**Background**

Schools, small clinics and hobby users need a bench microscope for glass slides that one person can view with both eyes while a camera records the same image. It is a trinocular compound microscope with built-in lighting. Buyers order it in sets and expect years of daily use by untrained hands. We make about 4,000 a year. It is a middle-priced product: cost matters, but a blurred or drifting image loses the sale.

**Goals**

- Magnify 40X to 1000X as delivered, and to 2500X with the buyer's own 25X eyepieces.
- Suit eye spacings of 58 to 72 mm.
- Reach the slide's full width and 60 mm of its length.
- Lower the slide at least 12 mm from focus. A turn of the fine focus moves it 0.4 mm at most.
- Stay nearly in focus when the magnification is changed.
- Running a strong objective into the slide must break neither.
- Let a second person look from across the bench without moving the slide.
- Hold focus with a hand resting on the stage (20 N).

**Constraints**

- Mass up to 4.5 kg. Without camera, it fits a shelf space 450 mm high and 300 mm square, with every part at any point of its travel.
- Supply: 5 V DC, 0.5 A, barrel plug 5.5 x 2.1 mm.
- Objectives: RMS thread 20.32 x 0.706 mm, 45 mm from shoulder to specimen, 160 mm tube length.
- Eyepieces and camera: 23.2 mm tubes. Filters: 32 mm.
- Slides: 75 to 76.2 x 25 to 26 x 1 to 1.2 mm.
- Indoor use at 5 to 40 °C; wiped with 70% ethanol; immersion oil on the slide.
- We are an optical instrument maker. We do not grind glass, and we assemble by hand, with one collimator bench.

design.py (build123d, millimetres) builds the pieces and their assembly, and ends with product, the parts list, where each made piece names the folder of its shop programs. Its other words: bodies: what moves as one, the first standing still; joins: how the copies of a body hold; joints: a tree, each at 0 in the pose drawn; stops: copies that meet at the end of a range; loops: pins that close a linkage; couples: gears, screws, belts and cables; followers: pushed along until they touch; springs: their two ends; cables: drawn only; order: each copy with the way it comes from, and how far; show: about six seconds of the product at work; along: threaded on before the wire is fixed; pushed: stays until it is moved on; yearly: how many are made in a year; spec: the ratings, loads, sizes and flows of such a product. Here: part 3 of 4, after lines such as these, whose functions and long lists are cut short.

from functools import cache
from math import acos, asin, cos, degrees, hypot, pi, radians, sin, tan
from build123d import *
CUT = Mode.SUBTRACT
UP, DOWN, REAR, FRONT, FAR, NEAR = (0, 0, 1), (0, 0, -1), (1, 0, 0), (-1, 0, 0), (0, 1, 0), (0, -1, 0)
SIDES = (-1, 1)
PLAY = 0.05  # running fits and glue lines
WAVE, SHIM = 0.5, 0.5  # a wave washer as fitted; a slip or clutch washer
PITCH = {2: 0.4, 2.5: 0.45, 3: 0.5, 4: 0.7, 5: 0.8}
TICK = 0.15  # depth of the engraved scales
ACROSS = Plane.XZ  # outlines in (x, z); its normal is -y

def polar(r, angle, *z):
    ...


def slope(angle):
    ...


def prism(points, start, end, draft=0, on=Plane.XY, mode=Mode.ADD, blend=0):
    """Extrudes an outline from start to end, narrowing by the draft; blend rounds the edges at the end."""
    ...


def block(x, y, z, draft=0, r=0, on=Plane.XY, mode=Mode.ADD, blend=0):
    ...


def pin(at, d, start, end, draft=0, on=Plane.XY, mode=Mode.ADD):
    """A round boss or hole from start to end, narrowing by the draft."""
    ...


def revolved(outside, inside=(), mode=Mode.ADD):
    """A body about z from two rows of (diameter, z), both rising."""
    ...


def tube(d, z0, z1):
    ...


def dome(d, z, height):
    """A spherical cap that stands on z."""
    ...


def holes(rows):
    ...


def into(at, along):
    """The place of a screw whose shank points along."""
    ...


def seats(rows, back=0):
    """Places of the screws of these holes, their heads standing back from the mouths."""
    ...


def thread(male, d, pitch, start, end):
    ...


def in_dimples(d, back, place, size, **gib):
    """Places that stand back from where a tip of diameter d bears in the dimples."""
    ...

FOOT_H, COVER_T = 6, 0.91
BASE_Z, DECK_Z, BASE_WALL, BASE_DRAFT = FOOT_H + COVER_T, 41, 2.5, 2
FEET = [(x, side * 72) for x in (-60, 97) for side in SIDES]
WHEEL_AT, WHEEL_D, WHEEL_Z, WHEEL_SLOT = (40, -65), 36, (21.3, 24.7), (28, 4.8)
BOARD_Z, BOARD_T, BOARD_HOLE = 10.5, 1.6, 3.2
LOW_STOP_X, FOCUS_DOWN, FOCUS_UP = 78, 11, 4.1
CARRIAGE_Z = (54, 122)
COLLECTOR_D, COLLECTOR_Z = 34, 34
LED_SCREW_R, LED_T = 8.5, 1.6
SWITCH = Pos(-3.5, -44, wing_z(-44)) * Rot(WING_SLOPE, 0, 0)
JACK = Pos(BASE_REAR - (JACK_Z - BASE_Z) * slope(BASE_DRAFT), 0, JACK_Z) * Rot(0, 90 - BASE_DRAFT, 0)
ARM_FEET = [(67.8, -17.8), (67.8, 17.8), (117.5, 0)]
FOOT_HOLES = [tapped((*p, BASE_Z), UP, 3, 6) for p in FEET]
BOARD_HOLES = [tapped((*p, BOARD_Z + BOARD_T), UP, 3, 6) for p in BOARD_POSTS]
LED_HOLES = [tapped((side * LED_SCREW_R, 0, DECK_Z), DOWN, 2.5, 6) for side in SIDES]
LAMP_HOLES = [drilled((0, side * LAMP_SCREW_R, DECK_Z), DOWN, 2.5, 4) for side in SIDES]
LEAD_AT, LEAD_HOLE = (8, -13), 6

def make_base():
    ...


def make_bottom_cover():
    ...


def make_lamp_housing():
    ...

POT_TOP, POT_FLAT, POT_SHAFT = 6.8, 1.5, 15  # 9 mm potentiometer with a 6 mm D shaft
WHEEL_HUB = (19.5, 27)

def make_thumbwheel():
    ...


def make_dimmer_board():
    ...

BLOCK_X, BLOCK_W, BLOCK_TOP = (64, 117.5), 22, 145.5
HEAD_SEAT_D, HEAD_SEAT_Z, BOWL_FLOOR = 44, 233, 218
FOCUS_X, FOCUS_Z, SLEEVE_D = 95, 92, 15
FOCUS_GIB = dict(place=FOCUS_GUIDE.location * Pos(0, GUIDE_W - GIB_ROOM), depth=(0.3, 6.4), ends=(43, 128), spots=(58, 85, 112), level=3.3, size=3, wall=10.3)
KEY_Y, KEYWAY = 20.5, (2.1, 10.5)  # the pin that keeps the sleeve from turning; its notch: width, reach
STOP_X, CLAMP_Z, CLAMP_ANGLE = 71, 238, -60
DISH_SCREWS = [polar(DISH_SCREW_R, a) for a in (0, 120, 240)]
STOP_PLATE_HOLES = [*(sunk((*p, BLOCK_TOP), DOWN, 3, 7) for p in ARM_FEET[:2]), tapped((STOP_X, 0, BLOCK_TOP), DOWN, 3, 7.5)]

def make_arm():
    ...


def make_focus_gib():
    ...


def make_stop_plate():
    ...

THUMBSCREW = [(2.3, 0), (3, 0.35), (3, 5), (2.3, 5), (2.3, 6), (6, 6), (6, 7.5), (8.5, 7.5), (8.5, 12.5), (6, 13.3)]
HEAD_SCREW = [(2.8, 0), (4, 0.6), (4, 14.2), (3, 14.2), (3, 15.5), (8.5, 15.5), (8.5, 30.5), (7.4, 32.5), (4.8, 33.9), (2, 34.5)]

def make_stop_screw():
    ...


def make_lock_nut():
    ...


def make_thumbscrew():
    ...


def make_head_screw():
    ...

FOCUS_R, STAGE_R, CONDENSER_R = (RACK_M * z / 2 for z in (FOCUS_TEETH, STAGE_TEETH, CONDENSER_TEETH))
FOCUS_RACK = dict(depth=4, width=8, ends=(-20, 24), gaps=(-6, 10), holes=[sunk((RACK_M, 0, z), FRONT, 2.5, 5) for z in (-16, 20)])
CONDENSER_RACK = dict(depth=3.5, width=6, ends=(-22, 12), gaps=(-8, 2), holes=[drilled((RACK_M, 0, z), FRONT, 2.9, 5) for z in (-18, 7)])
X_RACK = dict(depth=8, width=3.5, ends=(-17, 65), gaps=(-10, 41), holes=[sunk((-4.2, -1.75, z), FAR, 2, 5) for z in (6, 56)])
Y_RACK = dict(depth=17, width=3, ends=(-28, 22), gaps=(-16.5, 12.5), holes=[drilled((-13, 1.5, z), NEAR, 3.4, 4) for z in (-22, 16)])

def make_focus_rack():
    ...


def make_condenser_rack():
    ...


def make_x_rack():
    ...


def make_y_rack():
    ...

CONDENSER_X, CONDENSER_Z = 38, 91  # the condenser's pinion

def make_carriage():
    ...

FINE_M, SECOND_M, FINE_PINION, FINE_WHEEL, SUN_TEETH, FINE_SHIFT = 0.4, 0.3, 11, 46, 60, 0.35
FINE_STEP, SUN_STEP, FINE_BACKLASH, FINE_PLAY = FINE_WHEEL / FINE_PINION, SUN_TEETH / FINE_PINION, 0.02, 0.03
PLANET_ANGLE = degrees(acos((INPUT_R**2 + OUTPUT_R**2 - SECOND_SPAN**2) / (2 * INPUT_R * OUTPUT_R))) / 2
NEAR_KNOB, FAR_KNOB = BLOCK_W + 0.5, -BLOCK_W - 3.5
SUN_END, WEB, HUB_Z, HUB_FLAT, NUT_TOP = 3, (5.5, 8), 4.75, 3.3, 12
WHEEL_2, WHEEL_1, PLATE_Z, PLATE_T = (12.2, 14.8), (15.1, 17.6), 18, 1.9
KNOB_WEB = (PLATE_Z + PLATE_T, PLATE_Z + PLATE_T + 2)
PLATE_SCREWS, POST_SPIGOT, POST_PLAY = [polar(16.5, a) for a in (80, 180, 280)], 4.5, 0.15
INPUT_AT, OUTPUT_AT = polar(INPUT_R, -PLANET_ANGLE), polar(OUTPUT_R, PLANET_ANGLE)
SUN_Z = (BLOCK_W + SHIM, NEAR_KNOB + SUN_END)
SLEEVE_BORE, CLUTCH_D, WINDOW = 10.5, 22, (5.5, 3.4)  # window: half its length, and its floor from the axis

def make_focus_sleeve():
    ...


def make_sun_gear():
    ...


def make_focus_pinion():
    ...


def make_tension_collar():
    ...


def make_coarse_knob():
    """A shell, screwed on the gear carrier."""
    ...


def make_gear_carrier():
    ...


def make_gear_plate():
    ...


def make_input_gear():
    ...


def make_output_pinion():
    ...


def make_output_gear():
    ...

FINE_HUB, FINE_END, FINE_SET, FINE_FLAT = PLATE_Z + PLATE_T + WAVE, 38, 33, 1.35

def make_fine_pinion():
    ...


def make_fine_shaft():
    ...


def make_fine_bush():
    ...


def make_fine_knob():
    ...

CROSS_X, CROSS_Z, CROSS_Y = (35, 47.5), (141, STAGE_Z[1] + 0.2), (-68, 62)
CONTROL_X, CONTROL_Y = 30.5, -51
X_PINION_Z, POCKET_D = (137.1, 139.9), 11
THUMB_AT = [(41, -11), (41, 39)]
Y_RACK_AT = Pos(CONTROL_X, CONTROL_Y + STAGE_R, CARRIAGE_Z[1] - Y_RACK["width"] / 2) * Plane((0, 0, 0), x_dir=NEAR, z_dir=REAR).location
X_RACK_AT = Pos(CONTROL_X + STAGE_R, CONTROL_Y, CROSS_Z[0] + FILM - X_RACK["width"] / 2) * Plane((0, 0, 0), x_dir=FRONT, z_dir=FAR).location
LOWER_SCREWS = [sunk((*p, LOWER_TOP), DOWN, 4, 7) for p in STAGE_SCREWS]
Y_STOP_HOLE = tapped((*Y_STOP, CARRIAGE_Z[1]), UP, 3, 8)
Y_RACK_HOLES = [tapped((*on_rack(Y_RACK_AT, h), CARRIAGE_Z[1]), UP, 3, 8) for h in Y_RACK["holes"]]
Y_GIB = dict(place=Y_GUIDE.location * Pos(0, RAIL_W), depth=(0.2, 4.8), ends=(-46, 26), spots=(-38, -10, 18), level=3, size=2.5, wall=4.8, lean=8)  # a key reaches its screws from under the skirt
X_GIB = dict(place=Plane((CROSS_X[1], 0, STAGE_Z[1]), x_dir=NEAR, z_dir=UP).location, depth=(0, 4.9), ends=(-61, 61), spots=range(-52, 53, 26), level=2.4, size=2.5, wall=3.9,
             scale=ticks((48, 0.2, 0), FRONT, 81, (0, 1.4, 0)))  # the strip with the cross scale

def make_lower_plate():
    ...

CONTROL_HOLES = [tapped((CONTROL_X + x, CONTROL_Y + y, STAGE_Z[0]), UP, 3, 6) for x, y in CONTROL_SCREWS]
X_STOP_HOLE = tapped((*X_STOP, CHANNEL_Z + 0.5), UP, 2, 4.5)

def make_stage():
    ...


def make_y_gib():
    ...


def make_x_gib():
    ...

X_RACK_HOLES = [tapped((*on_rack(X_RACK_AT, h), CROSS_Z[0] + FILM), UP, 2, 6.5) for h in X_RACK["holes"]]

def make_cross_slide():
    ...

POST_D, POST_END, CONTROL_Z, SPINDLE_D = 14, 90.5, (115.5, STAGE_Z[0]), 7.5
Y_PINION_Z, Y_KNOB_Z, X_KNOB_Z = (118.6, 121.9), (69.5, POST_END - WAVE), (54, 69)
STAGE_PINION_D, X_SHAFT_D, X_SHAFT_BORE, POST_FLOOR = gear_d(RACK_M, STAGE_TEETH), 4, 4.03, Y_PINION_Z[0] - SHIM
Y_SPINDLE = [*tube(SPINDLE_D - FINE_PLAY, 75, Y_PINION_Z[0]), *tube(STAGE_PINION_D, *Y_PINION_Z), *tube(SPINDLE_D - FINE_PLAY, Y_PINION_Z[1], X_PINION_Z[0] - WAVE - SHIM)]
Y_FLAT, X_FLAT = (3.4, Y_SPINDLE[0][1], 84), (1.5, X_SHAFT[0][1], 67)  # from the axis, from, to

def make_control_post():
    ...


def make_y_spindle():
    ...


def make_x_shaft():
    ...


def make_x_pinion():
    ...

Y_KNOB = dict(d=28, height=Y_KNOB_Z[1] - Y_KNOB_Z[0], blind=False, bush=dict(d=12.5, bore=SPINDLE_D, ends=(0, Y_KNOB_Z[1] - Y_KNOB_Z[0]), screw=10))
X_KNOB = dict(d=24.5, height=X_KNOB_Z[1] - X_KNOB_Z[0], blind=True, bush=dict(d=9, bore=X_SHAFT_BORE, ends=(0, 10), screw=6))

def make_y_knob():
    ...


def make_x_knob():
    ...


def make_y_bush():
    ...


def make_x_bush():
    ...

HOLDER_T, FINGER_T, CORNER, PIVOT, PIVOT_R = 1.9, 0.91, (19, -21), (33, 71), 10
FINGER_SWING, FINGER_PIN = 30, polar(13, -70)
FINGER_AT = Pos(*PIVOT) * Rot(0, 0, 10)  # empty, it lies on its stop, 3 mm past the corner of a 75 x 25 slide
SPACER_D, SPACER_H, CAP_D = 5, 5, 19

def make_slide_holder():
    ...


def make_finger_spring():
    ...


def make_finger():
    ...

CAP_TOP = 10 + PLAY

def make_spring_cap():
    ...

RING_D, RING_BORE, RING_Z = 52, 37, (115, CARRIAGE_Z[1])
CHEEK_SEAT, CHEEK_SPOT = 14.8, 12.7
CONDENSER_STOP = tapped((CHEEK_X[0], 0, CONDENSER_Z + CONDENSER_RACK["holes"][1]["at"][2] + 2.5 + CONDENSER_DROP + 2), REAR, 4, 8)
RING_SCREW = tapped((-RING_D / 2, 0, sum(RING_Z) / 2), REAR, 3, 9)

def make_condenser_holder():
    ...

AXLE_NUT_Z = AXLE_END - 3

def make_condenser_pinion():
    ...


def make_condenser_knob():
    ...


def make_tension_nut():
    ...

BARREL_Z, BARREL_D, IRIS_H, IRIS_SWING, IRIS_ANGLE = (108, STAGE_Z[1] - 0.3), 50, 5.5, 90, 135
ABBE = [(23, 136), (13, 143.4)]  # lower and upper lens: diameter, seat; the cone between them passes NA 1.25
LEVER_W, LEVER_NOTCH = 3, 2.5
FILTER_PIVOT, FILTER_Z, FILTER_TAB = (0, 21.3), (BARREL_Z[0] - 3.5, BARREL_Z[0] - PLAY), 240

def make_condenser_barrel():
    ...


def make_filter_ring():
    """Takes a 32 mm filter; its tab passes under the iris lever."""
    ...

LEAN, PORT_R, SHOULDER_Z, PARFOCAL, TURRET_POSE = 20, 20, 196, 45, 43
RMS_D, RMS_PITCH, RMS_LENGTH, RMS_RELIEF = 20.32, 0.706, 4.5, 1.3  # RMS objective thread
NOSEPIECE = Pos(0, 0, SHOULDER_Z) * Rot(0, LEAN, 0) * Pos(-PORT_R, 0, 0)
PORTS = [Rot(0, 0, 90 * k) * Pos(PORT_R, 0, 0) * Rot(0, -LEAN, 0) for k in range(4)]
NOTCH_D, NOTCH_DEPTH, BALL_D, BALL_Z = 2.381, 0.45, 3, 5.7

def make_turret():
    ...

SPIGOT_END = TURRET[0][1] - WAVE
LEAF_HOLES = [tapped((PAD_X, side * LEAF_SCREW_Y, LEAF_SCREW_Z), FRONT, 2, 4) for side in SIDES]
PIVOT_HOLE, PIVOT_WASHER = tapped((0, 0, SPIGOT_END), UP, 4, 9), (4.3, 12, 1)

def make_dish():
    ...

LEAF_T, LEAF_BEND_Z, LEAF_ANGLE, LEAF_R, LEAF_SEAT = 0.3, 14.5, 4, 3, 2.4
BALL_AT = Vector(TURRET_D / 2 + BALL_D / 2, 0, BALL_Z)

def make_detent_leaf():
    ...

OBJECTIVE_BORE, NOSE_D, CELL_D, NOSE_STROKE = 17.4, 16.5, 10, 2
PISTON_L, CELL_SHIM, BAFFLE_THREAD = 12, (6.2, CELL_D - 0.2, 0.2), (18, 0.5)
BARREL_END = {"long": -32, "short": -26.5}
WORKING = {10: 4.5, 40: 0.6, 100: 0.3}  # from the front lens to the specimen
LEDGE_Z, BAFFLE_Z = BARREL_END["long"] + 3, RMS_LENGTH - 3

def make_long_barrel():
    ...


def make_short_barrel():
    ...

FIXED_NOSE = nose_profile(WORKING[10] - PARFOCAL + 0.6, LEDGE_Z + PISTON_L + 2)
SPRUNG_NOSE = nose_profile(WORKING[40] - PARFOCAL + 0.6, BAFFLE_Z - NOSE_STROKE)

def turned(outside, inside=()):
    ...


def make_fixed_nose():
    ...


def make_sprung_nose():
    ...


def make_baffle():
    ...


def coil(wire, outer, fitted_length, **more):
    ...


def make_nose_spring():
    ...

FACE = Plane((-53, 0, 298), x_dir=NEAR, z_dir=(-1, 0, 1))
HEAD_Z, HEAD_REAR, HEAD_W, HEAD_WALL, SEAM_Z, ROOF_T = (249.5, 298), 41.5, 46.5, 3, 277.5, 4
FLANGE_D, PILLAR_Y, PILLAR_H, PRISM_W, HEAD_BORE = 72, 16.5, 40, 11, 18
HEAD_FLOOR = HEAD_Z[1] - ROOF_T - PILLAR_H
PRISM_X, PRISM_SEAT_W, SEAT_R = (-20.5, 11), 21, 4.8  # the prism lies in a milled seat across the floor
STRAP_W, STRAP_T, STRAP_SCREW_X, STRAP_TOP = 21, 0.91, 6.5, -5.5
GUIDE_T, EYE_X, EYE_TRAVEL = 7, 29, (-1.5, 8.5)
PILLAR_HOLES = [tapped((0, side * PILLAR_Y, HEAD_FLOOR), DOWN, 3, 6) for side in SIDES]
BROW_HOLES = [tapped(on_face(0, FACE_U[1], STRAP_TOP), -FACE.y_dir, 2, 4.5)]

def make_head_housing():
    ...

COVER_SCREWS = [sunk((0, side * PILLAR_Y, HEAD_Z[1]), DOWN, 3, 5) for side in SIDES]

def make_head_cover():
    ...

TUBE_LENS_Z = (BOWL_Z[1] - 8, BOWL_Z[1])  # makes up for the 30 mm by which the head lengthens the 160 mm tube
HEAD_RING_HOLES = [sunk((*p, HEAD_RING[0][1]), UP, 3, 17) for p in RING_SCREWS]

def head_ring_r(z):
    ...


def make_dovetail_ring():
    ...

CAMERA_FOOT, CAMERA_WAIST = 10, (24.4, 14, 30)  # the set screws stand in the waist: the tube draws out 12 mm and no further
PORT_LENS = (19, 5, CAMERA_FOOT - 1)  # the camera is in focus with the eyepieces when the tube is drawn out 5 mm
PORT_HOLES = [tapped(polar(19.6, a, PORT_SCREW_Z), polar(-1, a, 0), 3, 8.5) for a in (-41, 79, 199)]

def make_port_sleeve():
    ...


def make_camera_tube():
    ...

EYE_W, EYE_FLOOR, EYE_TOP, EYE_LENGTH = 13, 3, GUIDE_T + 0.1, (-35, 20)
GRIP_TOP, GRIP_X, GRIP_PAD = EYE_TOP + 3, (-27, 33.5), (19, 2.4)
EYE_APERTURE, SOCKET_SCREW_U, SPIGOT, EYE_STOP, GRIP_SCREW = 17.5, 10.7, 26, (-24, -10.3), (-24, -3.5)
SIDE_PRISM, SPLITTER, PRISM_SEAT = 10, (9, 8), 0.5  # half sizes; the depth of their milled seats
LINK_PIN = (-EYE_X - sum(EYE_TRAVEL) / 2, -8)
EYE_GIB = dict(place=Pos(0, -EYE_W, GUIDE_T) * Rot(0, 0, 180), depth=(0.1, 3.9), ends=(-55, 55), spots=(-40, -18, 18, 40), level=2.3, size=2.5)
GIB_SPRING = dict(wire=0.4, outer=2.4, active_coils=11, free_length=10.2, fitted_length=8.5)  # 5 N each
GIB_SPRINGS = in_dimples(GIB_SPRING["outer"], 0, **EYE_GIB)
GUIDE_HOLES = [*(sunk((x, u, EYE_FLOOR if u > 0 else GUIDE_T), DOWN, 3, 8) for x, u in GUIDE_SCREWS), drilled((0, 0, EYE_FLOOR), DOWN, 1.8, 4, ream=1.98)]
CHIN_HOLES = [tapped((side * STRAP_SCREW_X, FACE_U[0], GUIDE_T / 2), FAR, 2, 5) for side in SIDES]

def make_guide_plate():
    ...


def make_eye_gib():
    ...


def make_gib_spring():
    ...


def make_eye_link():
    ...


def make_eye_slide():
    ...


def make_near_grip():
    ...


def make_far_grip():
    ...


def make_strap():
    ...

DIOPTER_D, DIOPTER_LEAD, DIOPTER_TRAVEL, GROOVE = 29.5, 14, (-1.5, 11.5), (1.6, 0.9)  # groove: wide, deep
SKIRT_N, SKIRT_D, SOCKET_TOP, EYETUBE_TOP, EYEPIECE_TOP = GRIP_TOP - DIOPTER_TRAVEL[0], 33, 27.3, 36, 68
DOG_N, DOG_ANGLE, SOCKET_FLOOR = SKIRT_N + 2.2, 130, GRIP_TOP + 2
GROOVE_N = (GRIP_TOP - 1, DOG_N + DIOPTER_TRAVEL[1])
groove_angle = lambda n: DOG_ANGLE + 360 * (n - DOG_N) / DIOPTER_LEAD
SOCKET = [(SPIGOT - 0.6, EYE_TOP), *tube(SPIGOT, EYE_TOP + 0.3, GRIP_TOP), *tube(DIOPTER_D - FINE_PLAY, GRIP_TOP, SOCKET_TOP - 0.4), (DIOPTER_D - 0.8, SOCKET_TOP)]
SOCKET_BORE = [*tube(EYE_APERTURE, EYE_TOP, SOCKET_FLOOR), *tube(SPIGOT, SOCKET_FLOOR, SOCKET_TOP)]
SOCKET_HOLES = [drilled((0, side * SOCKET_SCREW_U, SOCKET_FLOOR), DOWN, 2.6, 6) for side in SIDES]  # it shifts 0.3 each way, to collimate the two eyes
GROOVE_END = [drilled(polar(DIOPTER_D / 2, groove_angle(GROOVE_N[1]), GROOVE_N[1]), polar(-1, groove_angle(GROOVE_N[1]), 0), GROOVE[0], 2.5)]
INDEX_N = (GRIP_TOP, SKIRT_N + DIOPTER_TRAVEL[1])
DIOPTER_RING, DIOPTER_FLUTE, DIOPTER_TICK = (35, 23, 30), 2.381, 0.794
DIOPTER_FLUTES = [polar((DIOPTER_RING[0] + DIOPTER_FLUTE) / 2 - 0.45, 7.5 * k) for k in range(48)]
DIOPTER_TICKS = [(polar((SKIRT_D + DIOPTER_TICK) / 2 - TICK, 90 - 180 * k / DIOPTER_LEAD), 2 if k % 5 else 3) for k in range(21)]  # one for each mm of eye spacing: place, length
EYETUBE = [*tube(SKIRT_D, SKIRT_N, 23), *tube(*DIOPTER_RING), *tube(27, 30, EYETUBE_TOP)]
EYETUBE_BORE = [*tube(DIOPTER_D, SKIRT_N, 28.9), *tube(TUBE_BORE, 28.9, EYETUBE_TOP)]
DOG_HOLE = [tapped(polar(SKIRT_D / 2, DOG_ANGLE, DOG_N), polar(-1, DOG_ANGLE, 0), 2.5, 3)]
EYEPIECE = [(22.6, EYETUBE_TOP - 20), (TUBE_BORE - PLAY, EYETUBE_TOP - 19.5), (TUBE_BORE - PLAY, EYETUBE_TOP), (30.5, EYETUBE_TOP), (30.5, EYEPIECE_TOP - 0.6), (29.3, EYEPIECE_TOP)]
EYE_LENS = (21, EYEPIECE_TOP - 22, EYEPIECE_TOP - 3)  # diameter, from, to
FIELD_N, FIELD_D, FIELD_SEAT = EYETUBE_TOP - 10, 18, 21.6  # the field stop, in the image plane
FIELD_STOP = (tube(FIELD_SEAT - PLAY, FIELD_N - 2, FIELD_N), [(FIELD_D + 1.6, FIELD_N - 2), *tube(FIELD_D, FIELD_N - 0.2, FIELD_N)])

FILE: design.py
EYEPIECE_BORE = [*tube(FIELD_SEAT, EYEPIECE[0][1], FIELD_N), *tube(EYE_LENS[0] + PLAY, FIELD_N, EYE_LENS[2]), *tube(16, EYE_LENS[2], EYEPIECE_TOP - 1.5), (19, EYEPIECE_TOP - 0.4), *tube(28, EYEPIECE_TOP - 0.4, EYEPIECE_TOP)]


def make_eye_socket():
    r, (width, depth), rise = (DIOPTER_D - FINE_PLAY) / 2, GROOVE, (GROOVE_N[1] - GROOVE_N[0]) / 2
    with BuildPart(mode=Mode.PRIVATE) as half_groove:
        with BuildSketch(ACROSS), Locations((r, 0)):
            Rectangle(2 * depth, width)
        sweep(path=Edge.make_helix(DIOPTER_LEAD, rise, r), is_frenet=True)
    with BuildPart() as socket:
        revolved(SOCKET, SOCKET_BORE)
        for n in (GROOVE_N[0], GROOVE_N[0] + rise):
            add(Pos(0, 0, n) * Rot(0, 0, groove_angle(n)) * half_groove.part, mode=CUT)
        prism([(0, r - TICK), (0.5, r - TICK + 0.5), (-0.5, r - TICK + 0.5)], *INDEX_N, mode=CUT)
        holes(SOCKET_HOLES + GROOVE_END)
    return socket.part


def make_eyetube():
    with BuildPart() as eyetube:
        revolved(EYETUBE, EYETUBE_BORE)
        with BuildSketch(Plane.XY.offset(DIOPTER_RING[1])), Locations(*DIOPTER_FLUTES):
            Circle(DIOPTER_FLUTE / 2)
        extrude(amount=DIOPTER_RING[2] - DIOPTER_RING[1], mode=CUT)
        for at, length in DIOPTER_TICKS:
            pin(at, DIOPTER_TICK, SKIRT_N, SKIRT_N + length, mode=CUT)
        holes(DOG_HOLE)
    return eyetube.part


def make_field_stop():
    return turned(*FIELD_STOP)


def make_eyepiece():
    return turned(EYEPIECE, EYEPIECE_BORE)


# ---------------------------------------------------------------- bought parts
@cache
def screw(standard, d, length):
    head_d, head_h = {"ISO7045": (2 * d - 0.4 * (d == 3), 0.8 * d), "ISO4762": (1.75 * d, d), "TAPPING": (1.9 * d, 0.83 * d)}.get(standard, (0, 0))
    head = {"ISO10642": [(d, -0.62 * d), (2.24 * d, 0)], "ISO4026": [(d, 0)]}.get(standard, [(d, 0), (head_d, 0), (head_d, head_h, 0.1 * d if standard == "ISO4762" else 0.45 * d)])
    point = [(0.2 * d, -length), (d, 0.8 * d - length)] if standard == "TAPPING" else [(0.76 * d, -length), (d, 0.12 * d - length)]
    with BuildPart() as fastener:
        revolved(point + head)
        with BuildSketch(Plane.XY.offset(head_h)):
            if standard in ("ISO7045", "TAPPING"):
                Rectangle(d, 0.25 * d)
                Rectangle(0.25 * d, d)
            else:
                RegularPolygon({"ISO4762": 0.375, "ISO10642": 0.32, "ISO4026": 0.25}[standard] * d, 6, major_radius=False)
        extrude(amount=-0.45 * d, mode=CUT)
    return fastener.part


@cache
def washer(bore, d, t):
    return turned(tube(d, 0, t), tube(bore, 0, t))


WAVE_WASHERS = {"Focus": (15.2, 22, 60), "Fine": (3.7, 7, 10), "Y": (8.2, 14, 15), "X": (4.2, 8, 25), "Finger": (5.2, 10, 3),
                "Condenser": (5.2, 10, 25), "Filter": (3.2, 7, 8), "Turret": (8.2, 14, 20)}  # bore, outside, N
FLAT_WASHERS = {"Clutch": (15.2, CLUTCH_D, "bakelite"), "X slip": (4.3, 8, "PTFE"), "X thrust": (3.5, 6, "PA6"), "Y slip": (7.6, 11, "PTFE")}  # bore, outside, material


def wave_washer(use):
    return washer(*WAVE_WASHERS[use][:2], WAVE)


def flat_washer(use):
    return washer(*FLAT_WASHERS[use][:2], SHIM)


@cache
def dowel():
    return turned([(1.6, 0), *tube(2, 0.2, 3.8), (1.6, 4)])


def dog_screw():
    with BuildPart() as fastener:
        revolved([*tube(1.5, -3, -2.15), (2.5, -2.15), (2.5, 0)])
        prism([polar(0.75, 60 * k) for k in range(6)], 0, -1.2, mode=CUT)
    return fastener.part


def grommet():
    return turned([*tube(8.5, -BASE_WALL - 1.2, -BASE_WALL), *tube(LEAD_HOLE, -BASE_WALL, 0), *tube(8.5, 0, 1.2)], tube(4, -BASE_WALL - 1.2, 1.2))


@cache
def thin_nut():
    with BuildPart() as nut:
        revolved([(13, 0), (15, 0.8), (15, 3.2), (13, 4)], tube(8, 0, 4))
        prism([polar(7.5, 60 * k) for k in range(6)], 0, 4, mode=Mode.INTERSECT)
    return nut.part


def pillar():
    with BuildPart() as standoff:
        prism([polar(2.9, 60 * k) for k in range(6)], 0, PILLAR_H)
        pin((0, 0), 3, 0, -4)
        pin((0, 0), 3, PILLAR_H, PILLAR_H - 10, mode=CUT)
    return standoff.part


def lens(d, z0, z1, below=0, above=0, rim=1):
    with BuildPart() as glass:
        revolved(tube(d, z0, z1))
        add([dome(d - rim, z, h) for z, h in ((z0, -below), (z1, above)) if h])
    return glass.part


def cell_seat(nose):
    return nose[1][1][1]


def lens_cell(power, nose):
    seat = cell_seat(nose) + CELL_SHIM[2]
    return turned([(4, WORKING[power] - PARFOCAL), *tube(6 - PLAY, WORKING[power] - PARFOCAL + 0.3, seat), *tube(CELL_D - PLAY, seat, seat + 10)])


def rubber_foot():
    return turned([(10, 0, 1), (11, FOOT_H)], [*tube(6.2, 0, 3.5), *tube(3.2, 3.5, FOOT_H)])


# The rocker switch is bought whole. A sprung plunger in the rocker's stem climbs a see-saw blade, and past its fulcrum snaps it onto the fixed contact
ROCKER_SWING, ROCKER_PIN, HEEL_X, HEEL_Z = 24, 2, 6, -2  # at each end of the swing a heel of the rocker lands in the body
STEM_W, STEM_FOOT, STEM_L, PLUNGER_D, PLUNGER_L = 2.2, 3, 7, 3, 4.5
FULCRUM_Z, BLADE_T, BLADE_W, BLADE_EAR, EAR_PLAY = -9, 0.4, 2.2, 4, 0.03

TAB_X, TAB_T, TAB_END, CONTACT_X = 3.5, 0.8, -17, 2  # 4.8 x 0.8 tabs
SWITCH_SPRING = dict(wire=0.4, outer=2.4, rate=2.3, free_length=11.5, fitted_length=9)  # 14 active coils
BLADE_TILT = ROCKER_SWING / 2
STEM, BLADE = Rot(0, -BLADE_TILT, 0), Pos(0, 0, FULCRUM_Z) * Rot(0, BLADE_TILT, 0)
PLUNGER_Z = (FULCRUM_Z * cos(radians(BLADE_TILT)) + BLADE_T + PLUNGER_D / 2) / cos(radians(ROCKER_SWING))  # the centre of its round tip, along the stem


def switch_terminal(edge):
    """A tab whose head is bent inward, under the blade, as far as edge."""
    inner, outer = TAB_X - TAB_T / 2, TAB_X + TAB_T / 2
    head = lambda x, under=0: (x, FULCRUM_Z - x * slope(BLADE_TILT) - under)
    with BuildPart() as terminal:
        prism([head(edge), head(outer), (outer, TAB_END), (inner, TAB_END), head(inner, TAB_T), head(edge, TAB_T)], -2.4, 2.4, on=ACROSS)
    return terminal.part


def switch_body():
    floor = Vector(HEEL_X, HEEL_Z).rotate(Axis.Z, -ROCKER_SWING).Y
    terminals = [switch_terminal(0), Rot(0, 0, 180) * switch_terminal(CONTACT_X)]
    with BuildPart() as body:
        block((-10.5, 10.5), (-7.5, 7.5), (0, 2))
        block((-9.5, 9.5), (-6.35, 6.35), (0, -11))
        prism([(-8.2, 2), (-8.2, HEEL_Z), (-5.2, HEEL_Z), (-5.2, floor), (8.2, floor), (8.2, 2)], -5.1, 5.1, on=ACROSS, mode=CUT)
        block((-5.2, 5.2), (-2.5, 2.5), (floor, -10), mode=CUT)
        block((-0.7, 0.7), (-3.5, 3.5), (floor, -10), mode=CUT)  # for the blade's lugs
        pin((0, 0), ROCKER_PIN + PLAY, -6.35, 6.35, on=ACROSS, mode=CUT)
        add(terminals, mode=CUT)
        for side in SIDES:
            prism([(side * 9.5, -BASE_WALL - 0.05), (side * 10.1, -BASE_WALL - 0.05), (side * 9.5, -8)], -2.5, 2.5, on=ACROSS)
    return body.part


def switch_rocker():
    stem = [(STEM_W, 0), (STEM_W, 1.5 - STEM_L), (STEM_FOOT, -STEM_L)]
    with BuildPart() as rocker:
        prism([(-7.4, 2.3), (0, 3.2), (6, 6), (7.4, 1.5), (HEEL_X, HEEL_Z), (-HEEL_X, HEEL_Z)], -5.05, 5.05, on=ACROSS)
        pin((0, 0), ROCKER_PIN, -6.2, 6.2, on=ACROSS)
        prism(stem + [(-x, z) for x, z in reversed(stem)], -STEM_W, STEM_W, on=Plane(STEM * ACROSS.location))
        pin((0, 0), PLUNGER_D + PLAY, -STEM_L, PLUNGER_Z + SWITCH_SPRING["fitted_length"], on=Plane(STEM), mode=CUT)
    return rocker.part


def switch_plunger():
    with BuildPart() as plunger:
        Sphere(PLUNGER_D / 2, arc_size2=0, align=None)
        pin((0, 0), PLUNGER_D, 0, PLUNGER_L)
        pin((0, 0), SWITCH_SPRING["outer"] + 0.1, 0, PLUNGER_L, mode=CUT)
    return plunger.part


def contact_blade():
    """Two lugs keep it on the fulcrum. The stem's foot reaches its ears, and so parts a contact that sticks."""
    ear = (BLADE.inverse() * STEM * Pos(STEM_FOOT, 0, -STEM_L)).position.X + EAR_PLAY
    half = [(ear + BLADE_T, 0, 2 * BLADE_T), (ear + BLADE_T, BLADE_EAR), (ear, BLADE_EAR), (ear, BLADE_T, BLADE_T)]
    with BuildPart() as blade:
        prism(half + [(-x, *rest) for x, *rest in reversed(half)], -BLADE_W, BLADE_W, on=ACROSS)
        block((-0.5, 0.5), (-3.3, 3.3), (0, BLADE_T))
    return blade.part


def jack():
    return turned([*tube(6.5, -13, -8), *tube(8, -8, 0), (10, 0), (10, 2)], [(0, -13), (0, -7), (5.7, -7), (5.7, 2)]) + turned(tube(2, -7, 1))


def potentiometer():
    with BuildPart() as pot:
        block((-4.9, 4.9), (-5.5, 5.5), (0, POT_TOP))
        pin((0, 0), 6.05, POT_TOP, 2, mode=CUT)
    return pot.part


def pot_shaft():
    with BuildPart() as shaft:
        pin((0, 0), 6, 2, POT_SHAFT)
        block((POT_FLAT, 4), (-4, 4), (WHEEL_HUB[0] - BOARD_Z - BOARD_T, POT_SHAFT), mode=CUT)
    return shaft.part


def led_star():
    with BuildPart() as led:
        pin((0, 0), 20, 0, LED_T)
        pin((0, 0), 8, LED_T, 4)
        add(dome(5.5, 4, 2.6))
        for side in SIDES:
            pin((side * LED_SCREW_R, 0), 3.2, 0, LED_T, mode=CUT)
    return led.part


def iris_body():
    z = BARREL_Z[0]
    return turned([*tube(30, z + 0.3, z + 2.3), *tube(RING_BORE - 2 - PLAY, z + 2.3, z + IRIS_H)], [*tube(ABBE[0][0], z + 0.3, z + 3), *tube(14, z + 3, z + 3.3), *tube(ABBE[0][0], z + 3.3, z + IRIS_H)])


def iris_lever():
    z = (BARREL_Z[0] + 0.5, BARREL_Z[0] + 2.25)
    with BuildPart() as lever:
        revolved(tube(34, *z), tube(30 + PLAY, *z))
        block((16, 36), (-LEVER_W / 2, LEVER_W / 2), z)
    return lever.part


def inclining_prism():
    z, (front, rear) = HEAD_FLOOR, PRISM_X
    with BuildPart() as glass:
        prism([(front, z), (rear, z), (rear, z + 28), (-10, z + 28), (-10, z + 14), (front, z + 24 + front)], -PRISM_W, PRISM_W, on=ACROSS)
    return glass.part


def side_prism():
    a, seat, beam = SIDE_PRISM, EYE_FLOOR + PRISM_SEAT, PRISM_SEAT - SPLITTER[0]
    with BuildPart() as glass:
        prism([(-a, seat), (a, seat), (a, beam + a), (-a, beam - a)], -a, a, on=ACROSS)
    return glass.part


def splitter_prism():
    x, u = SPLITTER
    with BuildPart() as glass:
        block((-x, x), (-u, u), (PRISM_SEAT - 2 * x, PRISM_SEAT))
    return glass.part


# ---------------------------------------------------------------- places
DRIVE = Plane((FOCUS_X, 0, FOCUS_Z), x_dir=REAR, z_dir=NEAR).location
KNOBS = [DRIVE * Pos(0, 0, NEAR_KNOB), DRIVE * Pos(0, 0, FAR_KNOB) * Rot(180, 0, 0)]


def meshed(turn, teeth, toward, other_teeth):
    """How far a gear is turned that meshes, in the direction toward, with one that is turned so far."""
    return toward + 180 + 180 / other_teeth + (toward - turn) * teeth / other_teeth


OUTPUT_TURN = meshed(0, SUN_TEETH, PLANET_ANGLE, FINE_PINION)
INPUT_TURN = meshed(OUTPUT_TURN, FINE_WHEEL, Vector(REAR).get_signed_angle(Vector(INPUT_AT) - Vector(OUTPUT_AT), Vector(UP)), FINE_PINION)
OUTPUT = KNOBS[0] * Pos(*OUTPUT_AT) * Rot(0, 0, OUTPUT_TURN)
FINE_TURN = meshed(INPUT_TURN, FINE_WHEEL, 180 - PLANET_ANGLE, FINE_PINION)
FINE_TURN = (FINE_TURN + 90) % (360 / FINE_PINION) - 90
FINE_KNOBS = [KNOBS[0] * Rot(0, 0, FINE_TURN), KNOBS[1] * Rot(0, 0, -FINE_TURN)]
CONTROL = Pos(CONTROL_X, CONTROL_Y, 0)
SPINDLES = CONTROL * Rot(0, 0, 140)
STAGE_KNOBS = [SPINDLES * Pos(0, 0, Y_KNOB_Z[0]), SPINDLES * Pos(0, 0, X_KNOB_Z[1]) * Rot(180, 0, 0)]
HOLDER = Pos(0, 0, CROSS_Z[1])
FINGER = HOLDER * FINGER_AT
CONDENSER_AXLE = Plane((CONDENSER_X, 0, CONDENSER_Z), x_dir=REAR, z_dir=FAR).location
CONDENSER_RACK_AT = Pos(CONDENSER_X + CONDENSER_R, 0, CONDENSER_Z) * Rot(0, 0, 180)
FOCUS_RACK_AT = Pos(FOCUS_X - FOCUS_R, 0, FOCUS_Z)
TURRET_AT = NOSEPIECE * Rot(0, 0, TURRET_POSE)
OBJECTIVES = {power: TURRET_AT * port for power, port in zip((40, 100, 4, 10), PORTS)}
EYES = [FACE.location * Pos(side * EYE_X, 0, 0) for side in (1, -1)]
EYE_SLIDES = [EYES[0], EYES[1] * Rot(0, 0, 180)]
LINK_ARM = Vector(EYE_X + LINK_PIN[0], LINK_PIN[1])
LINK = FACE.location * Plane((0, 0, EYE_FLOOR), x_dir=LINK_ARM, z_dir=UP).location
DOG = into(polar(DIOPTER_D / 2 + 2.25, DOG_ANGLE, DOG_N), polar(-1, DOG_ANGLE, 0))
CAMERA_PORT = Pos(0, 0, HEAD_Z[1])
POT = Pos(*WHEEL_AT, BOARD_Z + BOARD_T)
PLUNGER = SWITCH * STEM * Pos(0, 0, PLUNGER_Z)
CLAMP_WAY = Vector(polar(1, CLAMP_ANGLE))
HEAD_SCREW_AT = Plane(CLAMP_WAY * head_ring_r(CLAMP_Z - HEAD_SCREW[0][0] / 2) + Vector(0, 0, CLAMP_Z), z_dir=CLAMP_WAY).location

# Screws by their use: standard, size, length, places.
SCREWS = {
    "Foot screw": ("ISO7045", 3, 8, seats(FOOT_HOLES, COVER_T + 2.5)),
    "Board screw": ("ISO7045", 3, 6, seats(BOARD_HOLES, BOARD_T)),
    "LED screw": ("ISO7045", 2.5, 5, seats(LED_HOLES, LED_T)),
    "Lamp screw": ("TAPPING", 2.2, 9.5, [into((*h["at"][:2], DECK_Z - BASE_WALL), UP) for h in LAMP_HOLES]),
    "Arm screw": ("ISO4762", 4, 10, [into((*p, DECK_Z - BASE_WALL), UP) for p in ARM_FEET]),
    "Stop plate screw": ("ISO10642", 3, 12, seats(STOP_PLATE_HOLES[:2])),
    "Focus rack screw": ("ISO10642", 2.5, 10, [FOCUS_RACK_AT * s for s in seats(FOCUS_RACK["holes"])]),
    "Condenser rack screw": ("ISO7045", 2.5, 8, [CONDENSER_RACK_AT * s for s in seats(CONDENSER_RACK["holes"])]),
    "Focus gib screw": ("ISO4026", 3, 10, in_dimples(0.76 * 3, 10, **FOCUS_GIB)),
    "Y gib screw": ("ISO4026", 2.5, 5, in_dimples(0.76 * 2.5, 5, **Y_GIB)),
    "X gib screw": ("ISO4026", 2.5, 4, in_dimples(0.76 * 2.5, 4, **X_GIB)),
    "Plate screw": ("ISO7045", 2.5, 10, [knob * Pos(*p, KNOB_WEB[1]) for knob in KNOBS for p in PLATE_SCREWS]),
    "Fine set screw": ("ISO4026", 3, 6, [knob * into((FINE_FLAT + 6, 0, FINE_SET), FRONT) for knob in FINE_KNOBS]),
    "Stage screw": ("ISO10642", 4, 16, seats(LOWER_SCREWS)),
    "Y stop screw": ("ISO7045", 3, 10, seats([Y_STOP_HOLE])),
    "X stop screw": ("ISO7045", 2, 5, seats([X_STOP_HOLE])),
    "Y rack screw": ("ISO7045", 3, 8, seats(Y_RACK_HOLES, Y_RACK["width"])),
    "X rack screw": ("ISO10642", 2, 8, seats(X_RACK_HOLES, X_RACK["width"])),
    "Post screw": ("ISO7045", 3, 18, seats(CONTROL_HOLES, CONTROL_Z[1] - CONTROL_Z[0])),
    "Knob set screw": ("ISO4026", 3, 6, [at * into((flat[0] + 6, 0, knob["bush"]["screw"]), FRONT) for at, flat, knob in zip(STAGE_KNOBS, (Y_FLAT, X_FLAT), (Y_KNOB, X_KNOB))]),
    "Cap screw": ("ISO10642", 2, 10, [FINGER * Pos(0, 0, CAP_TOP)]),
    "Condenser stop screw": ("ISO4762", 4, 10, seats([CONDENSER_STOP], 0.5)),
    "Condenser set screw": ("ISO4026", 3, 8, [into((-(RING_BORE - PLAY) / 2 - 8, 0, RING_SCREW["at"][2]), REAR)]),
    "Filter screw": ("ISO7045", 3, 8, [into((*FILTER_PIVOT, FILTER_Z[0] - WAVE), UP)]),
    "Dish screw": ("ISO7045", 2.5, 8, [Pos(*p, BOWL_FLOOR) for p in DISH_SCREWS]),
    "Pivot screw": ("ISO7045", 4, 8, [NOSEPIECE * s for s in seats([PIVOT_HOLE], PIVOT_WASHER[2])]),
    "Leaf screw": ("ISO7045", 2, 3, [NOSEPIECE * s for s in seats(LEAF_HOLES, LEAF_T)]),
    "Bowl set screw": ("ISO4026", 3, 8, [into(polar(head_ring_r(CLAMP_Z - 1.14) + 8, CLAMP_ANGLE + a, CLAMP_Z), polar(-1, CLAMP_ANGLE + a, 0)) for a in (120, 240)]),
    "Ring screw": ("ISO10642", 3, 20, seats(HEAD_RING_HOLES)),
    "Cover screw": ("ISO10642", 3, 10, seats(COVER_SCREWS)),
    "Port set screw": ("ISO4026", 3, 6, [CAMERA_PORT * s for s in seats(PORT_HOLES, CAMERA_WAIST[0] / 2 + 6 - 19.6)]),
    "Guide screw": ("ISO10642", 3, 12, [FACE.location * s for s in seats(GUIDE_HOLES[:4:2])]),
    "Short guide screw": ("ISO10642", 3, 8, [FACE.location * s for s in seats(GUIDE_HOLES[1::2])]),
    "Spring screw": ("ISO4026", 3, 4, [FACE.location * at * Pos(0, 0, GIB_SPRING["fitted_length"] + 4) for at in GIB_SPRINGS]),
    "Socket screw": ("ISO4762", 2, 8, [eye * s for eye in EYES for s in seats(SOCKET_HOLES)]),
    "Eye stop screw": ("ISO10642", 2, 10, [slide * Pos(*EYE_STOP, GRIP_TOP) for slide in EYE_SLIDES]),
    "Grip screw": ("ISO10642", 2, 5, [EYE_SLIDES[1] * Pos(*GRIP_SCREW, GRIP_TOP)]),
    "Strap screw": ("ISO7045", 2, 4, [*seats(BROW_HOLES, STRAP_T), *(FACE.location * s for s in seats(CHIN_HOLES, STRAP_T))]),
}


def screws(name):
    *size, places = SCREWS[name]
    return [place * screw(*size) for place in places]


if __name__ == "__main__":
    foot, coarse_knob, fine_knob, gear_plate, thumbscrew = rubber_foot(), make_coarse_knob(), make_fine_knob(), make_gear_plate(), make_thumbscrew()
    long_barrel, sprung_nose, nose_spring, baffle = make_long_barrel(), make_sprung_nose(), make_nose_spring(), make_baffle()
    eye_slide, eye_socket, eyetube, eyepiece, eye_lens, eye_prism = make_eye_slide(), make_eye_socket(), make_eyetube(), make_eyepiece(), lens(*EYE_LENS, 1.5, 0), side_prism()
    gear_carrier, fine_bush, gib_spring, field_stop = make_gear_carrier(), make_fine_bush(), make_gib_spring(), make_field_stop()
    sprung, standoff = [OBJECTIVES[40], OBJECTIVES[100]], pillar()
    assembly = Compound(children=[
        Location() * make_base(),  # Base-1
        Pos(0, 0, FOOT_H) * make_bottom_cover(),  # Bottom cover-1
        *[Pos(*p) * foot for p in FEET],  # Foot
        SWITCH * switch_body(),  # Switch-1
        SWITCH * switch_rocker(),  # Rocker-1
        PLUNGER * switch_plunger(),  # Plunger-1
        PLUNGER * coil(**SWITCH_SPRING),  # Plunger spring-1
        SWITCH * BLADE * contact_blade(),  # Contact blade-1
        SWITCH * switch_terminal(0),  # Common terminal-1
        SWITCH * Rot(0, 0, 180) * switch_terminal(CONTACT_X),  # Contact terminal-1
        JACK * jack(),  # Jack-1
        JACK * Pos(0, 0, -BASE_WALL - 4) * Rot(0, 0, 30) * thin_nut(),  # Jack nut-1
        Pos(*WHEEL_AT, BOARD_Z) * make_dimmer_board(),  # Dimmer board-1
        POT * potentiometer(),  # Potentiometer-1
        POT * pot_shaft(),  # Potentiometer shaft-1
        Pos(*WHEEL_AT) * make_thumbwheel(),  # Thumbwheel-1
        Pos(0, 0, DECK_Z) * led_star(),  # LED-1
        Pos(*LEAD_AT, DECK_Z) * grommet(),  # Grommet-1
        Pos(0, 0, DECK_Z) * make_lamp_housing(),  # Lamp housing-1
        Pos(0, 0, DECK_Z + COLLECTOR_Z) * lens(COLLECTOR_D, 0, 2, 0, 3.5),  # Collector lens-1
        Location() * make_arm(),  # Arm-1
        Location() * make_stop_plate(),  # Stop plate-1
        Pos(STOP_X, 0, CARRIAGE_Z[1] + FOCUS_UP) * make_stop_screw(),  # Stop screw-1
        Pos(STOP_X, 0, BLOCK_TOP) * make_lock_nut(),  # Lock nut-1
        Location() * make_carriage(),  # Carriage-1
        FOCUS_RACK_AT * make_focus_rack(),  # Focus rack-1
        FOCUS_GIB["place"] * make_focus_gib(),  # Focus gib-1
        DRIVE * make_focus_sleeve(),  # Focus sleeve-1
        DRIVE * Pos(SLEEVE_BORE / 2 + 0.25, 0, KEY_Y) * Rot(0, 90, 0) * dowel(),  # Sleeve pin-1
        DRIVE * make_focus_pinion(),  # Focus pinion-1
        *[DRIVE * Pos(0, 0, z) * flat_washer("Clutch") for z in (BLOCK_W, SUN_Z[1])],  # Clutch washer
        DRIVE * make_sun_gear(),  # Sun gear-1
        DRIVE * Pos(0, 0, -BLOCK_W - WAVE) * wave_washer("Focus"),  # Focus spring washer-1
        DRIVE * Pos(0, 0, -BLOCK_W - WAVE) * Rot(180, 0, 0) * make_tension_collar(),  # Tension collar-1
        *[knob * gear_carrier for knob in KNOBS],  # Gear carrier
        *[knob * coarse_knob for knob in KNOBS],  # Coarse knob
        *[knob * Pos(0, 0, WEB[1]) * thin_nut() for knob in KNOBS],  # Knob nut
        OUTPUT * make_output_pinion(),  # Output pinion-1
        OUTPUT * make_output_gear(),  # Output gear-1
        KNOBS[0] * Pos(*INPUT_AT) * Rot(0, 0, INPUT_TURN) * make_input_gear(),  # Input gear-1
        *[knob * Pos(0, 0, PLATE_Z) * gear_plate for knob in KNOBS],  # Gear plate
        FINE_KNOBS[0] * make_fine_pinion(),  # Fine pinion-1
        DRIVE * Rot(0, 0, FINE_TURN) * make_fine_shaft(),  # Fine shaft-1
        *[knob * Pos(0, 0, PLATE_Z + PLATE_T) * wave_washer("Fine") for knob in KNOBS],  # Fine spring washer
        *[knob * fine_knob for knob in FINE_KNOBS],  # Fine knob
        *[knob * fine_bush for knob in FINE_KNOBS],  # Fine bush
        Location() * make_lower_plate(),  # Lower plate-1
        Y_RACK_AT * make_y_rack(),  # Y rack-1
        Location() * make_stage(),  # Stage-1
        Y_GIB["place"] * make_y_gib(),  # Y gib-1
        X_GIB["place"] * make_x_gib(),  # X gib-1
        Location() * make_cross_slide(),  # Cross slide-1
        X_RACK_AT * make_x_rack(),  # X rack-1
        CONTROL * make_control_post(),  # Control post-1
        SPINDLES * make_y_spindle(),  # Y spindle-1
        SPINDLES * make_x_shaft(),  # X shaft-1
        SPINDLES * make_x_pinion(),  # X pinion-1
        CONTROL * Pos(0, 0, Y_KNOB_Z[1]) * wave_washer("Y"),  # Y spring washer-1
        CONTROL * Pos(0, 0, Y_SPINDLE[-1][1]) * flat_washer("X slip"),  # X slip washer-1
        CONTROL * Pos(0, 0, X_PINION_Z[0] - WAVE) * wave_washer("X"),  # X spring washer-1
        CONTROL * Pos(0, 0, X_PINION_Z[1]) * flat_washer("X thrust"),  # X thrust washer-1
        CONTROL * Pos(0, 0, POST_FLOOR) * flat_washer("Y slip"),  # Y slip washer-1
        STAGE_KNOBS[0] * make_y_knob(),  # Y knob-1
        STAGE_KNOBS[0] * make_y_bush(),  # Y bush-1
        STAGE_KNOBS[1] * make_x_knob(),  # X knob-1
        STAGE_KNOBS[1] * make_x_bush(),  # X bush-1
        HOLDER * make_slide_holder(),  # Slide holder-1
        *[HOLDER * Pos(*p, HOLDER_T - THUMBSCREW[4][1]) * thumbscrew for p in THUMB_AT],  # Thumbscrew
        FINGER * Pos(*FINGER_PIN) * dowel(),  # Finger pin-1
        FINGER * Pos(0, 0, HOLDER_T) * washer(2.2, SPACER_D, SPACER_H),  # Spacer-1
        FINGER * Pos(0, 0, HOLDER_T) * wave_washer("Finger"),  # Finger spring washer-1
        FINGER * make_finger(),  # Finger-1
        FINGER * make_finger_spring(),  # Finger spring-1
        FINGER * make_spring_cap(),  # Spring cap-1
        CONDENSER_RACK_AT * make_condenser_rack(),  # Condenser rack-1
        Location() * make_condenser_holder(),  # Condenser holder-1
        CONDENSER_AXLE * make_condenser_pinion(),  # Condenser pinion-1
        CONDENSER_AXLE * Pos(0, 0, CHEEK_SEAT) * wave_washer("Condenser"),  # Condenser spring washer-1
        CONDENSER_AXLE * make_condenser_knob(),  # Condenser knob-1
        CONDENSER_AXLE * Pos(0, 0, AXLE_NUT_Z) * make_tension_nut(),  # Tension nut-1
        Location() * make_condenser_barrel(),  # Condenser barrel-1
        Location() * lens(ABBE[0][0], ABBE[0][1] - 2, ABBE[0][1], 5.7),  # Lower condenser lens-1

        Location() * lens(ABBE[1][0], ABBE[1][1], BARREL_Z[1], 5.4, rim=2),  # Upper condenser lens-1
        Location() * iris_body(),  # Iris-1
        Rot(0, 0, IRIS_ANGLE) * iris_lever(),  # Iris lever-1
        Location() * make_filter_ring(),  # Filter ring-1
        Pos(*FILTER_PIVOT, FILTER_Z[0] - WAVE) * wave_washer("Filter"),  # Filter spring washer-1
        NOSEPIECE * make_dish(),  # Dish-1
        TURRET_AT * make_turret(),  # Turret-1
        NOSEPIECE * Pos(0, 0, SPIGOT_END) * wave_washer("Turret"),  # Turret spring washer-1
        NOSEPIECE * Pos(0, 0, SPIGOT_END - PIVOT_WASHER[2]) * washer(*PIVOT_WASHER),  # Pivot washer-1
        NOSEPIECE * make_detent_leaf(),  # Detent leaf-1
        NOSEPIECE * Pos(BALL_AT) * Sphere(BALL_D / 2),  # Detent ball-1
        OBJECTIVES[4] * make_short_barrel(),  # Short barrel-1
        OBJECTIVES[4] * lens(OBJECTIVE_BORE - PLAY, BARREL_END["short"] + 3, BARREL_END["short"] + 10),  # Lens cell 4X-1
        *[OBJECTIVES[power] * long_barrel for power in (10, 40, 100)],  # Long barrel
        OBJECTIVES[10] * make_fixed_nose(),  # Fixed nose-1
        OBJECTIVES[10] * lens_cell(10, FIXED_NOSE),  # Lens cell 10X-1
        *[at * sprung_nose for at in sprung],  # Sprung nose
        OBJECTIVES[40] * lens_cell(40, SPRUNG_NOSE),  # Lens cell 40X-1
        OBJECTIVES[100] * lens_cell(100, SPRUNG_NOSE),  # Lens cell 100X-1
        *[OBJECTIVES[power] * Pos(0, 0, cell_seat(nose)) * washer(*CELL_SHIM) for power, nose in ((10, FIXED_NOSE), (40, SPRUNG_NOSE), (100, SPRUNG_NOSE))],  # Cell shim
        *[at * Pos(0, 0, LEDGE_Z + PISTON_L) * nose_spring for at in sprung],  # Nose spring
        *[at * baffle for at in sprung],  # Baffle
        HEAD_SCREW_AT * make_head_screw(),  # Head screw-1
        Location() * make_dovetail_ring(),  # Dovetail ring-1
        Location() * lens(HEAD_BORE - PLAY, *TUBE_LENS_Z),  # Tube lens-1
        Location() * make_head_housing(),  # Head housing-1
        Location() * inclining_prism(),  # Inclining prism-1
        *[Pos(h["at"]) * standoff for h in PILLAR_HOLES],  # Pillar
        Location() * make_head_cover(),  # Head cover-1
        CAMERA_PORT * make_port_sleeve(),  # Port sleeve-1
        CAMERA_PORT * lens(PORT_LENS[0] - PLAY, *PORT_LENS[1:]),  # Port lens-1
        CAMERA_PORT * make_camera_tube(),  # Camera tube-1
        FACE.location * make_guide_plate(),  # Guide plate-1
        FACE.location * splitter_prism(),  # Splitter prism-1
        FACE.location * EYE_GIB["place"] * make_eye_gib(),  # Eye gib-1
        *[FACE.location * at * gib_spring for at in GIB_SPRINGS],  # Gib spring
        LINK * make_eye_link(),  # Eye link-1
        *[at * dowel() for at in (FACE.location * Pos(0, 0, PRISM_SEAT + 0.1), *(slide * Pos(*LINK_PIN, EYE_TOP - 4) for slide in EYE_SLIDES))],  # Link pin
        *[at * eye_slide for at in EYE_SLIDES],  # Eye slide
        *[at * eye_prism for at in EYE_SLIDES],  # Side prism
        EYES[0] * make_near_grip(),  # Near grip-1
        EYES[1] * make_far_grip(),  # Far grip-1
        FACE.location * make_strap(),  # Strap-1
        *[eye * eye_socket for eye in EYES],  # Eye socket
        *[eye * eyetube for eye in EYES],  # Eyetube
        *[eye * DOG * dog_screw() for eye in EYES],  # Diopter screw
        *[eye * eyepiece for eye in EYES],  # Eyepiece
        *[eye * eye_lens for eye in EYES],  # Eyepiece lens
        *[eye * field_stop for eye in EYES],  # Field stop
        *screws("Foot screw"),  # Foot screw
        *screws("Board screw"),  # Board screw
        *screws("LED screw"),  # LED screw
        *screws("Lamp screw"),  # Lamp screw
        *screws("Arm screw"),  # Arm screw
        *screws("Stop plate screw"),  # Stop plate screw
        *screws("Focus rack screw"),  # Focus rack screw
        *screws("Condenser rack screw"),  # Condenser rack screw
        *screws("Focus gib screw"),  # Focus gib screw
        *screws("Y gib screw"),  # Y gib screw
        *screws("X gib screw"),  # X gib screw
        *screws("Plate screw"),  # Plate screw
        *screws("Fine set screw"),  # Fine set screw
        *screws("Stage screw"),  # Stage screw
        *screws("Y stop screw"),  # Y stop screw
        *screws("X stop screw"),  # X stop screw
        *screws("Y rack screw"),  # Y rack screw
        *screws("X rack screw"),  # X rack screw
        *screws("Post screw"),  # Post screw
        *screws("Knob set screw"),  # Knob set screw
        *screws("Cap screw"),  # Cap screw
        *screws("Condenser stop screw"),  # Condenser stop screw
        *screws("Condenser set screw"),  # Condenser set screw
        *screws("Filter screw"),  # Filter screw
        *screws("Dish screw"),  # Dish screw
        *screws("Pivot screw"),  # Pivot screw
        *screws("Leaf screw"),  # Leaf screw
        *screws("Bowl set screw"),  # Bowl set screw
        *screws("Ring screw"),  # Ring screw
        *screws("Cover screw"),  # Cover screw
        *screws("Port set screw"),  # Port set screw
        *screws("Guide screw"),  # Guide screw
        *screws("Short guide screw"),  # Short guide screw
        *screws("Spring screw"),  # Spring screw
        *screws("Socket screw"),  # Socket screw
        *screws("Eye stop screw"),  # Eye stop screw
        *screws("Grip screw"),  # Grip screw
        *screws("Strap screw"),  # Strap screw
    ])


# ---------------------------------------------------------------- product
def made(name, material, finish, *threads, **more):
    return name, {"folder": name.lower().replace(" ", "_"), "material": material, "finish": finish, **({"threads": list(threads)} if threads else {}), **more}


def bought(name, what, finish=None, material=None, **more):
    return name, {"bought": what, **({"finish": finish} if finish else {}), **({"material": material} if material else {}), **more}


def along_z(male, d, pitch, z0, z1):
    return thread(male, d, pitch, (0, 0, z0), (0, 0, z1))


def taps(*rows):
    return [thread(False, h["tap"], h.get("pitch") or PITCH[h["tap"]], h["at"], tuple(Vector(h["at"]) + Vector(h["along"]) * h["tap_depth"])) for h in rows if "tap" in h]


def each(name, *numbers):
    return [f"{name}-{n}" for n in numbers or range(1, len(SCREWS[name][3]) + 1)]


def put(copies, way=UP, travel=20, **more):
    return {"put": [copies] if isinstance(copies, str) else copies, **({} if "path" in more else {"from": tuple(way), "travel": travel}), **more}


def drive(name, *numbers):
    """Steps that put in these screws, each along its own axis."""
    _, _, length, places = SCREWS[name]
    ways = {}
    for n in numbers or range(1, len(places) + 1):
        ways.setdefault(tuple(round(v, 6) + 0 for v in axis_of(places[n - 1])), []).append(f"{name}-{n}")
    return [put(copies, way, length + 3) for way, copies in ways.items()]


def group(name, steps, *way, **more):
    return [{"group": name, "steps": steps}, put("@" + name, *way, **more)]


def axis_of(place):
    return tuple(Plane(place).z_dir)


def point(place, *local):
    return tuple((place * Pos(*local)).position)


def joint(name, kind, on, place, span=None, moves=None, **more):
    """A joint on the z axis of a place; it moves the body of its name."""
    return {"name": name, "type": kind, "on": on, "moves": moves or name, "at": tuple(place.position), "axis": axis_of(place), **({"range": span} if span else {}), **more}


def toward(at, way):
    return Plane(at, z_dir=way).location


def lead(colour, *ends):
    return {"d": 1.2, "finish": f"{colour} plastic", "through": [["frame", *end] for end in ends]}


CAST, ALLOY, BRASS, STEEL = "aluminium A380", "aluminium 6061-T6", "brass C360", "free-cutting steel 11SMnPb30"
WHITE, BLACK, PLASTIC, ANODISED, MATT = "#e6e6e3 paint", "#242424 paint", "#1c1c1c plastic", "black anodised", "black paint"
OUT, TURRET_AXIS = tuple(FACE.z_dir), axis_of(NOSEPIECE)
RMS_THREAD = along_z(True, RMS_D, RMS_PITCH, RMS_RELIEF, RMS_LENGTH)
COARSE_RANGE = [degrees(v / FOCUS_R) for v in (-FOCUS_DOWN, FOCUS_UP)]
DIOPTER_RANGE = [360 * v / DIOPTER_LEAD for v in DIOPTER_TRAVEL]
FINE_RATIO = FINE_STEP**2 * SUN_STEP
ROCKER_SWITCH = "snap-in rocker switch 21 x 15, 3 A, 3.5 N, plunger on a coil of {rate} N/mm, free length {free_length}".format(**SWITCH_SPRING)
PIN_Z = BOARD_Z + BOARD_T + 6  # top of the board's headers
SUPPLY_PINS, LAMP_PINS = [(-20, 37), (-17.46, 37)], [(-11, 37), (-8.46, 37)]  # plus, minus
header = lambda p: [(WHEEL_AT[0] + p[0], WHEEL_AT[1] + p[1], PIN_Z), DOWN]


def act(name, moved, grip, at, by, *curve):
    """curve: the joint's value against N, or N mm on what turns about its own axis."""
    return {"act": name, "joint": moved, "from": curve[0][0], "to": curve[-1][0], "grip": grip, "at": tuple(at), "hold": "Base-1", "by": by, "curve": curve, "source": "worked"}
